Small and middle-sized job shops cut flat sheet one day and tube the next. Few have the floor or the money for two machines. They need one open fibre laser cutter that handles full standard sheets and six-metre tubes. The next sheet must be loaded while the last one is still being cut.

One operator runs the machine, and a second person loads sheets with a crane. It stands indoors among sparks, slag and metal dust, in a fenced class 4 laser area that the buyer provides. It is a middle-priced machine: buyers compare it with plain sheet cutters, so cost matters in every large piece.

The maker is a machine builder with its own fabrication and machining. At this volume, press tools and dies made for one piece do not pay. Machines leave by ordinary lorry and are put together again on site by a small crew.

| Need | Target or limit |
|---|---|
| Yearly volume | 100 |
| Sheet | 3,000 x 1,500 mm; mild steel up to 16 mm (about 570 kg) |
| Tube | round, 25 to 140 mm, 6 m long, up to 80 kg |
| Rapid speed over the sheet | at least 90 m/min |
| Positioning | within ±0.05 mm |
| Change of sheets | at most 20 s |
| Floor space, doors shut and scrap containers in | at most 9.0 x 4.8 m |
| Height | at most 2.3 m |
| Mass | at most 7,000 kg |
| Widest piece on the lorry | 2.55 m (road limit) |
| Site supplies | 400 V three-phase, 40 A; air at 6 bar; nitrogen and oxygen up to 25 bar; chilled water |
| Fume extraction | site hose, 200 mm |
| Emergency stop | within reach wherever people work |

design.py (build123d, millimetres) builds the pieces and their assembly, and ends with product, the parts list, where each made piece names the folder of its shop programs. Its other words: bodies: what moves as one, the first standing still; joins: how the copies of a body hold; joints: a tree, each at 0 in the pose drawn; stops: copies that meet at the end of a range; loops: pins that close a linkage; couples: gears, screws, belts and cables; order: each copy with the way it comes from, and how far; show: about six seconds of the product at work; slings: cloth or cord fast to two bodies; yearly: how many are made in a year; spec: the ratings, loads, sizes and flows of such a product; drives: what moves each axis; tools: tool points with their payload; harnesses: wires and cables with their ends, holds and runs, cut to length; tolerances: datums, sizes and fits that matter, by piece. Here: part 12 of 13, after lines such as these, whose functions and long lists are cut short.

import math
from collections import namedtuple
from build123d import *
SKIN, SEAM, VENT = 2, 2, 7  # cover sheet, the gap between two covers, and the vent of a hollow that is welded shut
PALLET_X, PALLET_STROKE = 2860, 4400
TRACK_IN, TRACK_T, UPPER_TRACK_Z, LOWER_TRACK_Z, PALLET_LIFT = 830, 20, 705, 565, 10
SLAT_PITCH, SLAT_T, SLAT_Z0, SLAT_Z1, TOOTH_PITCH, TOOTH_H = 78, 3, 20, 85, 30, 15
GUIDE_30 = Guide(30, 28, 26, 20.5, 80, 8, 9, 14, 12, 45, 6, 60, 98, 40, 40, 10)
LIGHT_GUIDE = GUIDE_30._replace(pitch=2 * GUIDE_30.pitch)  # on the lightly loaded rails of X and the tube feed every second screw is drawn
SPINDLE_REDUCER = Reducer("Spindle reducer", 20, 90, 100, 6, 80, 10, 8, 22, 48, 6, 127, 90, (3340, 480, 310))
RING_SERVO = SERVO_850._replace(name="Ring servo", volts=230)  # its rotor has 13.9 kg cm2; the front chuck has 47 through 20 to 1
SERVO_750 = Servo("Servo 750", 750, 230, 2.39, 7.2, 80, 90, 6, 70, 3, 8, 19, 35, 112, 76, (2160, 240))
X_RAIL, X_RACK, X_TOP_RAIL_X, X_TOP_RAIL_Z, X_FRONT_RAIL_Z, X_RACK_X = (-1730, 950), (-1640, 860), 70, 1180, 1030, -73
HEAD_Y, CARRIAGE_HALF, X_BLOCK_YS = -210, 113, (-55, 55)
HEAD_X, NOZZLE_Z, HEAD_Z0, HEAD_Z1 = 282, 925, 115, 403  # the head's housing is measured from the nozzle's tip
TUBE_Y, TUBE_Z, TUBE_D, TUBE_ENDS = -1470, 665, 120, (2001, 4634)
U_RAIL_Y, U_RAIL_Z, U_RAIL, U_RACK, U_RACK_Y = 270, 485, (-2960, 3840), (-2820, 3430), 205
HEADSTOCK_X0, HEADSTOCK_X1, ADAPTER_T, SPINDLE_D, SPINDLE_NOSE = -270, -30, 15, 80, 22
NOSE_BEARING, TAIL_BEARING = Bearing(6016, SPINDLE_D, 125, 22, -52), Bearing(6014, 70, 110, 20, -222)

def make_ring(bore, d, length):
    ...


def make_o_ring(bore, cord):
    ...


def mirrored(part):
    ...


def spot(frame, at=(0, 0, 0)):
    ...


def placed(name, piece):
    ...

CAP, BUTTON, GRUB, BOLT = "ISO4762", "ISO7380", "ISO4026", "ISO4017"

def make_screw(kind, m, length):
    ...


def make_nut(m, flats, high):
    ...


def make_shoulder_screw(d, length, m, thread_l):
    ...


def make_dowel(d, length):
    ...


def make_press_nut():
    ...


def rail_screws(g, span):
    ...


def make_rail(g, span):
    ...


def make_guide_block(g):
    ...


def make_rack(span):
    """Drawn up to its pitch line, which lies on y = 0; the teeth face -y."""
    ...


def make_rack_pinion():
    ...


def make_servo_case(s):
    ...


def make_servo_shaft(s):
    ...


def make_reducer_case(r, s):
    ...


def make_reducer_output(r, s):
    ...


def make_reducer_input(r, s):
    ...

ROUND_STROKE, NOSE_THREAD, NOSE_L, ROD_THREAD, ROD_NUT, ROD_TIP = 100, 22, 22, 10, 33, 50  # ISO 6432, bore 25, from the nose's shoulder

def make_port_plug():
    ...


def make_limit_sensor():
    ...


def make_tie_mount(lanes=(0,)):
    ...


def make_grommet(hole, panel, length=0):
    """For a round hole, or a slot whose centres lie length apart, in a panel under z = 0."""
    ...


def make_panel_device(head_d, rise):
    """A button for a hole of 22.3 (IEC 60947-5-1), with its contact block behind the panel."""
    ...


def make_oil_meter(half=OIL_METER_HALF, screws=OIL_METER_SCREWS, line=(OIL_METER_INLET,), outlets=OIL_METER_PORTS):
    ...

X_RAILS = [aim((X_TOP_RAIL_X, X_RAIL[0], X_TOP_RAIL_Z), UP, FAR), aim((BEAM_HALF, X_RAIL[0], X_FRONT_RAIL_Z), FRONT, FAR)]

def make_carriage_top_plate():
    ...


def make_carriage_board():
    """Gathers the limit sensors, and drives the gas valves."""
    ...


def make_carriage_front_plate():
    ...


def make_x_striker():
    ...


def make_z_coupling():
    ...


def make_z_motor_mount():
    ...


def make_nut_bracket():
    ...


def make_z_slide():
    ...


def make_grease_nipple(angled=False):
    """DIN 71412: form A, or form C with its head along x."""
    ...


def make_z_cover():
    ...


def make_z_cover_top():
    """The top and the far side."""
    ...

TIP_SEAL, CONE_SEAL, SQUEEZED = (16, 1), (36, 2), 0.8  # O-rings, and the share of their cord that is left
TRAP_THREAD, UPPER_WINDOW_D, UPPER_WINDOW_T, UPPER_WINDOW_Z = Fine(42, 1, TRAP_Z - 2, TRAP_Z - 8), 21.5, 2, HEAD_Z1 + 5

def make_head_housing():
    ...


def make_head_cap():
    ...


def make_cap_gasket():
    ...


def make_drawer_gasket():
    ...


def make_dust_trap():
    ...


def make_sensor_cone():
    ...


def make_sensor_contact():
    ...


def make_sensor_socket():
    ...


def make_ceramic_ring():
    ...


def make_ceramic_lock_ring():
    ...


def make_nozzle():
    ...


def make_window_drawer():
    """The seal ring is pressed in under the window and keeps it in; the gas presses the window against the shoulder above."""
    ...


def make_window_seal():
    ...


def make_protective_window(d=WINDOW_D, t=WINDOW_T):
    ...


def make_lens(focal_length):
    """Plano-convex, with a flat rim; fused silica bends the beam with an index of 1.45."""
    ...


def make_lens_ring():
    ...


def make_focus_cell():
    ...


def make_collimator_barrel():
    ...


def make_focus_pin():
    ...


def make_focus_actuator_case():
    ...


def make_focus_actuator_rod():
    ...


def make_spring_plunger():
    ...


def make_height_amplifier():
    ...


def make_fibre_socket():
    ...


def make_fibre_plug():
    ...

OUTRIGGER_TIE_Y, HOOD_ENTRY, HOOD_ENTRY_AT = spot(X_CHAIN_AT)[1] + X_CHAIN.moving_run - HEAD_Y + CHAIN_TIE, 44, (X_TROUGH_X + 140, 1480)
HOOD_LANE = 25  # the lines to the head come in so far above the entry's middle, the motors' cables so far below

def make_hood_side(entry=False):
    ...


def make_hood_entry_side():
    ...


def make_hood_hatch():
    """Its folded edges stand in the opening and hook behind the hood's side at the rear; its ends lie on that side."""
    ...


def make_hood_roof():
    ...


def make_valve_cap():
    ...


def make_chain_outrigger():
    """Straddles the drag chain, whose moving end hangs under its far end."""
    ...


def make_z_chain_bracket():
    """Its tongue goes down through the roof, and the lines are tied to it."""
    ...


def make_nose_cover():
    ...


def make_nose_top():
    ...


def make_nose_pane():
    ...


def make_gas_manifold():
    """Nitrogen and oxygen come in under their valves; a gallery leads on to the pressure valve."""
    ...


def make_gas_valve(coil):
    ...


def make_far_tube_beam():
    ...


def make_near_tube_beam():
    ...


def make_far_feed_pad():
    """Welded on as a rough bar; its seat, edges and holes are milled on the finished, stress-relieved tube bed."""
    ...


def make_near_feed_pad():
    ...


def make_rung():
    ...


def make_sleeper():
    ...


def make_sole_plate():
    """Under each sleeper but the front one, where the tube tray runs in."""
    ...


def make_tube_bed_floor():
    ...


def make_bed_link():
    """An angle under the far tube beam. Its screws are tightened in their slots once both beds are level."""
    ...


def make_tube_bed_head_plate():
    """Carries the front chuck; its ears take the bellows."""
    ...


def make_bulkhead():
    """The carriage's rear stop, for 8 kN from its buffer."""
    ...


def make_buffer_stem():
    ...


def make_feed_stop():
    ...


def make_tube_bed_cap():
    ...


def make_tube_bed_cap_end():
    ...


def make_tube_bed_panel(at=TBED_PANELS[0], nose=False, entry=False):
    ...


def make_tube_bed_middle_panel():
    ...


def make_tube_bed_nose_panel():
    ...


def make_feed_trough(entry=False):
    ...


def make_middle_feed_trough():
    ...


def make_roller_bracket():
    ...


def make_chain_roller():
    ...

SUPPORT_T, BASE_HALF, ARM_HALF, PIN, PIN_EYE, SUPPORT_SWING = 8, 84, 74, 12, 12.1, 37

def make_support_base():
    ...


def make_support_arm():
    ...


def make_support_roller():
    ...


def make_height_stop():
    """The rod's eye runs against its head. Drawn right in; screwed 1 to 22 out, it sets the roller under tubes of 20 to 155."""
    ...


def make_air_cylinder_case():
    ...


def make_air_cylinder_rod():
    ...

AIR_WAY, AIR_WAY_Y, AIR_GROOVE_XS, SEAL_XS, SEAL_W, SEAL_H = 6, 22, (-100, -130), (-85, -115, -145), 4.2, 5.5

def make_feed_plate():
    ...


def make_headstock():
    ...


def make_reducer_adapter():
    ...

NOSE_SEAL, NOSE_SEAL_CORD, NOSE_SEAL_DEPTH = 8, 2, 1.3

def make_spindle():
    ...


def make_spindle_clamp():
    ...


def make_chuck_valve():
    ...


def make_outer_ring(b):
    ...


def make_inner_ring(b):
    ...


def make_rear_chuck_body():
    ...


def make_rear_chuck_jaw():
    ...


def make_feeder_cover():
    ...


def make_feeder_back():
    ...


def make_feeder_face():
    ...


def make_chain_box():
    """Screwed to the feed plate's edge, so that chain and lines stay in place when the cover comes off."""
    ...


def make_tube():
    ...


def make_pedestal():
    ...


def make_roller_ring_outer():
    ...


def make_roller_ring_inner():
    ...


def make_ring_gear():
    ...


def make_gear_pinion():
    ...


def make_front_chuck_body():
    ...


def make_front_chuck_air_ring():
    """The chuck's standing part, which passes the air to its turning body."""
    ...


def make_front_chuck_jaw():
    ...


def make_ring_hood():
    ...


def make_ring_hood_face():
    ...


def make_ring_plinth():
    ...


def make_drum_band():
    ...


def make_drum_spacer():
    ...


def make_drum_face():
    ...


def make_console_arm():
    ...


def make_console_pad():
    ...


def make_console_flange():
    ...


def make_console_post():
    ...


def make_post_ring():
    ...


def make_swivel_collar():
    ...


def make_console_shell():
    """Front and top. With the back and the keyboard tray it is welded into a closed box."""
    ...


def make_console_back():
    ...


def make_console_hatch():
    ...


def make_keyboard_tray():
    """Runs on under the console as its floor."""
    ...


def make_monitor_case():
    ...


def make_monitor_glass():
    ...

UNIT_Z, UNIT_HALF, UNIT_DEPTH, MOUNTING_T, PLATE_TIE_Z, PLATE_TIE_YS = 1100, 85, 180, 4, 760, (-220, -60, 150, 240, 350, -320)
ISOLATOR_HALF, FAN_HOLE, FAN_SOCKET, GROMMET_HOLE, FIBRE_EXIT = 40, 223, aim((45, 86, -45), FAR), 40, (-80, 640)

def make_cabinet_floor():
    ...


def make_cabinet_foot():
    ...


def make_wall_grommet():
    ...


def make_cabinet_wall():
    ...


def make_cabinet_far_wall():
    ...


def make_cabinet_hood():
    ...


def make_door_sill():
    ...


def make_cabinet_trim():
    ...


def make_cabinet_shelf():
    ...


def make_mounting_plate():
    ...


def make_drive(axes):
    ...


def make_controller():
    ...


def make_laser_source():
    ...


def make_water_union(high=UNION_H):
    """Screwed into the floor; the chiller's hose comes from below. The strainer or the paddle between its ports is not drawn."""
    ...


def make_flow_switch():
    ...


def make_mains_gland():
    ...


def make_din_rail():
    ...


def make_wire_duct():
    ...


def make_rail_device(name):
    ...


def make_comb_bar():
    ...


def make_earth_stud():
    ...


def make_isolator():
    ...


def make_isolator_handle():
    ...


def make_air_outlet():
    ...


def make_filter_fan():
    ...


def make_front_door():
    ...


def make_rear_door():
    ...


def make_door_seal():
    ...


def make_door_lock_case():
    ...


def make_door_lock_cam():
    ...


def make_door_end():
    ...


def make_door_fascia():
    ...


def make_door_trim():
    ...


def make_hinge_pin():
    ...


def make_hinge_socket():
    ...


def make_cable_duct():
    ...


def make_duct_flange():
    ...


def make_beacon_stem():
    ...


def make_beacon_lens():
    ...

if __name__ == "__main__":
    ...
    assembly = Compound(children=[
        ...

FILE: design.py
        *placed("Z coupling", make_z_coupling()),  # Z coupling
        *placed("Grease nipple", make_grease_nipple()),  # Grease nipple
        *placed("Angled grease nipple", make_grease_nipple(angled=True)),  # Angled grease nipple
        *placed("Carriage top plate", make_carriage_top_plate()),  # Carriage top plate
        *placed("Carriage front plate", make_carriage_front_plate()),  # Carriage front plate
        *placed("X striker", make_x_striker()),  # X striker
        *placed("Z motor mount", make_z_motor_mount()),  # Z motor mount
        *placed("Nut bracket", make_nut_bracket()),  # Nut bracket
        *placed("Z slide", make_z_slide()),  # Z slide
        *placed("Carriage board", make_carriage_board()),  # Carriage board
        *placed("Limit sensor", make_limit_sensor()),  # Limit sensor
        *placed("Z cover", make_z_cover()),  # Z cover
        *placed("Z cover top", make_z_cover_top()),  # Z cover top
        *placed("Head housing", make_head_housing()),  # Head housing
        *placed("Head cap", make_head_cap()),  # Head cap
        *placed("Cap gasket", make_cap_gasket()),  # Cap gasket
        *placed("Drawer gasket", make_drawer_gasket()),  # Drawer gasket
        *placed("Dust trap", make_dust_trap()),  # Dust trap

        *placed("Upper window", make_protective_window(UPPER_WINDOW_D, UPPER_WINDOW_T)),  # Upper window
        *placed("Window drawer", make_window_drawer()),  # Window drawer
        *placed("Protective window", make_protective_window()),  # Protective window
        *placed("Window seal", make_window_seal()),  # Window seal
        *placed("Focus cell", make_focus_cell()),  # Focus cell
        *placed("Collimator barrel", make_collimator_barrel()),  # Collimator barrel
        *placed("Focus pin", make_focus_pin()),  # Focus pin
        *placed("Lens ring", make_lens_ring()),  # Lens ring
        *placed("Focusing lens", make_lens(200)),  # Focusing lens
        *placed("Collimating lens", make_lens(100)),  # Collimating lens
        *placed("Tip seal", make_o_ring(*TIP_SEAL)),  # Tip seal
        *placed("Cone seal", make_o_ring(*CONE_SEAL)),  # Cone seal
        *placed("Sensor contact", make_sensor_contact()),  # Sensor contact
        *placed("Sensor socket", make_sensor_socket()),  # Sensor socket
        *placed("Height amplifier", make_height_amplifier()),  # Height amplifier
        *placed("Spring plunger", make_spring_plunger()),  # Spring plunger
        *placed("Fibre plug", make_fibre_plug()),  # Fibre plug
        *placed("Focus actuator case", make_focus_actuator_case()),  # Focus actuator case
        *placed("Focus actuator rod", make_focus_actuator_rod()),  # Focus actuator rod
        *placed("Port plug", make_port_plug()),  # Port plug
        *placed("Cap screw M4x16", make_screw(CAP, 4, 16)),  # Cap screw M4x16
        *placed("Set screw M6x20", make_screw(GRUB, 6, 20)),  # Set screw M6x20
        *placed("Sensor cone", make_sensor_cone()),  # Sensor cone
        *placed("Ceramic lock ring", make_ceramic_lock_ring()),  # Ceramic lock ring
        *placed("Nozzle", make_nozzle()),  # Nozzle
        *placed("Ceramic ring", make_ceramic_ring()),  # Ceramic ring
        *placed("Fibre socket", make_fibre_socket()),  # Fibre socket
        *placed("Hood side", make_hood_side()),  # Hood side
        *placed("Hood entry side", make_hood_entry_side()),  # Hood entry side
        *placed("Hood roof", make_hood_roof()),  # Hood roof
        *placed("Hood hatch", make_hood_hatch()),  # Hood hatch
        *placed("Valve cap", make_valve_cap()),  # Valve cap
        *placed("Gas manifold", make_gas_manifold()),  # Gas manifold
        *placed("Pressure valve", make_gas_valve(70)),  # Pressure valve
        *placed("Gas valve", make_gas_valve(50)),  # Gas valve
        *placed("Hood grommet", make_grommet(HOOD_ENTRY, SKIN, 2 * HOOD_LANE)),  # Hood grommet
        *placed("Chain outrigger", make_chain_outrigger()),  # Chain outrigger
        *placed("Z chain bracket", make_z_chain_bracket()),  # Z chain bracket
        *placed("Nose cover", make_nose_cover()),  # Nose cover
        *placed("Nose top", make_nose_top()),  # Nose top
        *placed("Nose pane", make_nose_pane()),  # Nose pane
        *placed("Cap screw M5x20", make_screw(CAP, 5, 20)),  # Cap screw M5x20
        *placed("Cap screw M6x40", make_screw(CAP, 6, 40)),  # Cap screw M6x40
        *placed("Cap screw M6x20", make_screw(CAP, 6, 20)),  # Cap screw M6x20
        *placed("Button screw M5x16", make_screw(BUTTON, 5, 16)),  # Button screw M5x16
        *placed("Press nut", make_press_nut()),  # Press nut
        *placed("Button screw M4x6", make_screw(BUTTON, 4, 6)),  # Button screw M4x6
        *placed("Button screw M4x8", make_screw(BUTTON, 4, 8)),  # Button screw M4x8
        *placed("Far tube beam", make_far_tube_beam()),  # Far tube beam
        *placed("Near tube beam", make_near_tube_beam()),  # Near tube beam
        *placed("Far feed pad", make_far_feed_pad()),  # Far feed pad
        *placed("Near feed pad", make_near_feed_pad()),  # Near feed pad
        *placed("Rung", make_rung()),  # Rung
        *placed("Sleeper", make_sleeper()),  # Sleeper
        *placed("Sole plate", make_sole_plate()),  # Sole plate
        *placed("Tube bed floor", make_tube_bed_floor()),  # Tube bed floor
        *placed("Bed link", make_bed_link()),  # Bed link
        *placed("Tube bed head plate", make_tube_bed_head_plate()),  # Tube bed head plate
        *placed("Bulkhead", make_bulkhead()),  # Bulkhead
        *placed("Feed stop", make_feed_stop()),  # Feed stop
        *placed("Buffer stem", make_buffer_stem()),  # Buffer stem
        *placed("Tube bed cap", make_tube_bed_cap()),  # Tube bed cap
        *placed("Tube bed cap end", make_tube_bed_cap_end()),  # Tube bed cap end
        *placed("Tube bed panel", make_tube_bed_panel()),  # Tube bed panel
        *placed("Tube bed middle panel", make_tube_bed_middle_panel()),  # Tube bed middle panel
        *placed("Tube bed nose panel", make_tube_bed_nose_panel()),  # Tube bed nose panel
        *placed("Feed trough", make_feed_trough()),  # Feed trough
        *placed("Middle feed trough", make_middle_feed_trough()),  # Middle feed trough
        *placed("Roller bracket", make_roller_bracket()),  # Roller bracket
        *placed("Chain roller", make_chain_roller()),  # Chain roller
        *placed("Roller nut", make_nut(10, 16, 8.4)),  # Roller nut
        *placed("Feed rail", make_rail(LIGHT_GUIDE, U_RAIL)),  # Feed rail
        *placed("Feed block", make_guide_block(GUIDE_30)),  # Feed block
        *placed("Support base", make_support_base()),  # Support base
        *placed("Support arm", make_support_arm()),  # Support arm
        *placed("Support roller", make_support_roller()),  # Support roller
        *placed("Air cylinder case", make_air_cylinder_case()),  # Air cylinder case
        *placed("Air cylinder rod", make_air_cylinder_rod()),  # Air cylinder rod
        *placed("Base pin", make_shoulder_screw(PIN, 2 * BASE_HALF - SUPPORT_T, 10, SUPPORT_T)),  # Base pin
        *placed("Arm pin", make_shoulder_screw(PIN, 2 * ARM_HALF - SUPPORT_T, 10, SUPPORT_T)),  # Arm pin
        *placed("Feed rack", make_rack(U_RACK)),  # Feed rack
        *placed("Feed pinion", make_rack_pinion()),  # Feed pinion
        *placed("Spindle reducer case", make_reducer_case(SPINDLE_REDUCER, SERVO_750)),  # Spindle reducer case
        *placed("Spindle reducer output", make_reducer_output(SPINDLE_REDUCER, SERVO_750)),  # Spindle reducer output
        *placed("Spindle reducer input", make_reducer_input(SPINDLE_REDUCER, SERVO_750)),  # Spindle reducer input
        *placed("Servo 750 case", make_servo_case(SERVO_750)),  # Servo 750 case
        *placed("Servo 750 shaft", make_servo_shaft(SERVO_750)),  # Servo 750 shaft
        *placed("Ring servo case", make_servo_case(RING_SERVO)),  # Ring servo case
        *placed("Ring servo shaft", make_servo_shaft(RING_SERVO)),  # Ring servo shaft
        *placed("Rear chuck body", make_rear_chuck_body()),  # Rear chuck body
        *placed("Rear chuck jaw", make_rear_chuck_jaw()),  # Rear chuck jaw
        *placed("Feed plate", make_feed_plate()),  # Feed plate
        *placed("Headstock", make_headstock()),  # Headstock
        *placed("Reducer adapter", make_reducer_adapter()),  # Reducer adapter
        *placed("Spindle", make_spindle()),  # Spindle
        *placed("Nose bearing outer", make_outer_ring(NOSE_BEARING)),  # Nose bearing outer
        *placed("Nose bearing inner", make_inner_ring(NOSE_BEARING)),  # Nose bearing inner
        *placed("Tail bearing outer", make_outer_ring(TAIL_BEARING)),  # Tail bearing outer
        *placed("Tail bearing inner", make_inner_ring(TAIL_BEARING)),  # Tail bearing inner
        *placed("Nose seal", make_o_ring(NOSE_SEAL, NOSE_SEAL_CORD)),  # Nose seal
        *placed("Chuck valve", make_chuck_valve()),  # Chuck valve
        *placed("Oil meter", make_oil_meter()),  # Oil meter
        *placed("Spindle nut", make_ring(TAIL_BEARING.bore, 88, 12)),  # Spindle nut
        *placed("Union seal", make_ring(SPINDLE_D, SPINDLE_D + 2 * SEAL_H, SEAL_W)),  # Union seal
        *placed("Spindle clamp", make_spindle_clamp()),  # Spindle clamp
        *placed("Dowel 10x40", make_dowel(10, 40)),  # Dowel 10x40
        *placed("Feeder cover", make_feeder_cover()),  # Feeder cover
        *placed("Feeder back", make_feeder_back()),  # Feeder back
        *placed("Feeder face", make_feeder_face()),  # Feeder face
        *placed("Chain box", make_chain_box()),  # Chain box
        *placed("Tie mount", make_tie_mount()),  # Tie mount
        *placed("Chuck gauge", make_panel_device(60, 16)),  # Chuck gauge
        *placed("Green button", make_panel_device(29, 14)),  # Green button
        *placed("Tube", make_tube()),  # Tube
        *placed("Cap screw M10x35", make_screw(CAP, 10, 35)),  # Cap screw M10x35
        *placed("Cap screw M10x20", make_screw(CAP, 10, 20)),  # Cap screw M10x20
        *placed("Height stop", make_height_stop()),  # Height stop
        *placed("Front chuck body", make_front_chuck_body()),  # Front chuck body
        *placed("Front chuck jaw", make_front_chuck_jaw()),  # Front chuck jaw
        *placed("Front chuck air ring", make_front_chuck_air_ring()),  # Front chuck air ring
        *placed("Roller ring outer", make_roller_ring_outer()),  # Roller ring outer
        *placed("Roller ring inner", make_roller_ring_inner()),  # Roller ring inner
        *placed("Pedestal", make_pedestal()),  # Pedestal
        *placed("Drum spacer", make_drum_spacer()),  # Drum spacer
        *placed("Ring gear", make_ring_gear()),  # Ring gear
        *placed("Gear pinion", make_gear_pinion()),  # Gear pinion
        *placed("Ring hood", make_ring_hood()),  # Ring hood
        *placed("Ring hood face", make_ring_hood_face()),  # Ring hood face
        *placed("Ring plinth", make_ring_plinth()),  # Ring plinth
        *placed("Drum band", make_drum_band()),  # Drum band
        *placed("Drum face", make_drum_face()),  # Drum face
        *placed("Cap screw M10x45", make_screw(CAP, 10, 45)),  # Cap screw M10x45
        *placed("Cap screw M10x80", make_screw(CAP, 10, 80)),  # Cap screw M10x80
        *placed("Cap screw M6x55", make_screw(CAP, 6, 55)),  # Cap screw M6x55
        *placed("Console arm", make_console_arm()),  # Console arm
        *placed("Console pad", make_console_pad()),  # Console pad
        *placed("Console flange", make_console_flange()),  # Console flange
        *placed("Console post", make_console_post()),  # Console post
        *placed("Post ring", make_post_ring()),  # Post ring
        *placed("Swivel collar", make_swivel_collar()),  # Swivel collar
        *placed("Console shell", make_console_shell()),  # Console shell
        *placed("Console back", make_console_back()),  # Console back
        *placed("Console hatch", make_console_hatch()),  # Console hatch
        *placed("Keyboard tray", make_keyboard_tray()),  # Keyboard tray
        *placed("Monitor case", make_monitor_case()),  # Monitor case
        *placed("Monitor glass", make_monitor_glass()),  # Monitor glass
        *placed("Set screw M8x20", make_screw(GRUB, 8, 20)),  # Set screw M8x20
        *placed("Cabinet floor", make_cabinet_floor()),  # Cabinet floor
        *placed("Cabinet hood", make_cabinet_hood()),  # Cabinet hood
        *placed("Door sill", make_door_sill()),  # Door sill
        *placed("Cabinet shelf", make_cabinet_shelf()),  # Cabinet shelf
        *placed("Mounting plate", make_mounting_plate()),  # Mounting plate
        *placed("Cabinet wall", make_cabinet_wall()),  # Cabinet wall
        *placed("Cabinet far wall", make_cabinet_far_wall()),  # Cabinet far wall
        *placed("Cabinet trim", make_cabinet_trim()),  # Cabinet trim
        *placed("Cable duct", make_cable_duct()),  # Cable duct
        *placed("Duct flange", make_duct_flange()),  # Duct flange
        *placed("Door end", make_door_end()),  # Door end
        *placed("Door crown", make_door_end()),  # Door crown
        *placed("Door fascia", make_door_fascia()),  # Door fascia
        *placed("Door trim", make_door_trim()),  # Door trim
        *placed("Cabinet foot", make_cabinet_foot()),  # Cabinet foot
        *placed("Laser source", make_laser_source()),  # Laser source
        *placed("Servo drive 400", make_drive(2)),  # Servo drive 400
        *placed("Servo drive 230", make_drive(3)),  # Servo drive 230
        *placed("Inverter", make_drive(1)),  # Inverter
        *placed("Controller", make_controller()),  # Controller
        *placed("DIN rail", make_din_rail()),  # DIN rail
        *placed("Wire duct", make_wire_duct()),  # Wire duct
        *placed("Main breaker", make_rail_device("Main breaker")),  # Main breaker
        *placed("Laser breaker", make_rail_device("Laser breaker")),  # Laser breaker
        *placed("Drive breaker", make_rail_device("Drive breaker")),  # Drive breaker
        *placed("Single breaker", make_rail_device("Single breaker")),  # Single breaker
        *placed("Contactor", make_rail_device("Contactor")),  # Contactor
        *placed("Mains terminals", make_rail_device("Mains terminals")),  # Mains terminals
        *placed("Safety relay", make_rail_device("Safety relay")),  # Safety relay
        *placed("Control terminals", make_rail_device("Control terminals")),  # Control terminals
        *placed("Power supply", make_rail_device("Power supply")),  # Power supply
        *placed("Comb bar", make_comb_bar()),  # Comb bar
        *placed("Earth stud", make_earth_stud()),  # Earth stud
        *placed("Isolator", make_isolator()),  # Isolator
        *placed("Isolator handle", make_isolator_handle()),  # Isolator handle
        *placed("Mains gland", make_mains_gland()),  # Mains gland
        *placed("Water union", make_water_union()),  # Water union
        *placed("Flow switch", make_flow_switch()),  # Flow switch
        *placed("Filter fan", make_filter_fan()),  # Filter fan
        *placed("Air outlet", make_air_outlet()),  # Air outlet
        *placed("Plate grommet", make_grommet(GROMMET_HOLE, MOUNTING_T)),  # Plate grommet
        *placed("Wall grommet", make_wall_grommet()),  # Wall grommet
        *placed("Door seal", make_door_seal()),  # Door seal
        *placed("Door lock case", make_door_lock_case()),  # Door lock case
        *placed("Door lock cam", make_door_lock_cam()),  # Door lock cam
        *placed("Beacon stem", make_beacon_stem()),  # Beacon stem
        *placed("Beacon lens", make_beacon_lens()),  # Beacon lens
        *placed("Front door", make_front_door()),  # Front door
        *placed("Right hinge pin", make_hinge_pin()),  # Right hinge pin
        *placed("Right hinge socket", make_hinge_socket()),  # Right hinge socket
        *placed("Rear door", make_rear_door()),  # Rear door
        *placed("Left hinge pin", mirrored(make_hinge_pin())),  # Left hinge pin
        *placed("Left hinge socket", mirrored(make_hinge_socket())),  # Left hinge socket
    ])

SHEET_CUT = UPPER_TRACK_Z + PALLET_LIFT + SLAT_Z1 + 6 - NOZZLE_Z
TUBE_CUT = TUBE_Z + TUBE_D / 2 + 1 - NOZZLE_Z
SHOW = [({"z axis": SHEET_CUT, "focus": -1}, 0.4), ({"y axis": -800, "middle damper": ROUND_STROKE, "front damper": -ROUND_STROKE}, 0.7), ({"x axis": -500}, 0.7),
        ({"y axis": 0, "middle damper": 0, "front damper": 0}, 0.7), ({"x axis": 0}, 0.7), ({"z axis": 0}, 0.3),
        ({"y axis": 300}, 0.4), ({"x axis": TUBE_Y - HEAD_Y, "tube feed": 200}, 1), ({"z axis": TUBE_CUT}, 0.4), ({"rear chuck": 360, "front chuck": 360}, 1.2),
        ({"z axis": 0, "pallet lock": -ROUND_STROKE}, 0.4), ({"upper pallet": -PALLET_STROKE}, 2), ({"pallet lock": 0}, 0.3)]

# The beam cuts without force. X reaches from the sheet's far edge to the tube.
WORKING_TRAVELS = {"y axis": 3050, "x axis": 1530 / 2 - TUBE_Y, "z axis": 300, "tube feed": 6000, "upper pallet": PALLET_STROKE}

# The beam's rail threads are cut in one set-up with their seats. Their position and that of the rails' holes (ordered to 0.5) share the screws' play of 1, at 20 C.
# Headstock and feed plate are aligned on a test bar, reamed together for their dowels, and kept as a pair.
RAIL_THREAD_POSITION, X_RAIL_SCREWS = 0.4, rail_screws(LIGHT_GUIDE, X_RAIL).at(*X_RAILS)
TOLERANCES = {
    "Gantry beam": {"datums": [spot(rail, (10, 0, 0)) for rail in X_RAILS],
                    "features": [{"at": spot(screw, (0, 0, 8 - X_RAIL_SCREWS.length)), "d": X_RAIL_SCREWS.m, "position": RAIL_THREAD_POSITION} for screw in X_RAIL_SCREWS.places]},
    "together": [["Headstock", "Feed plate"]]}
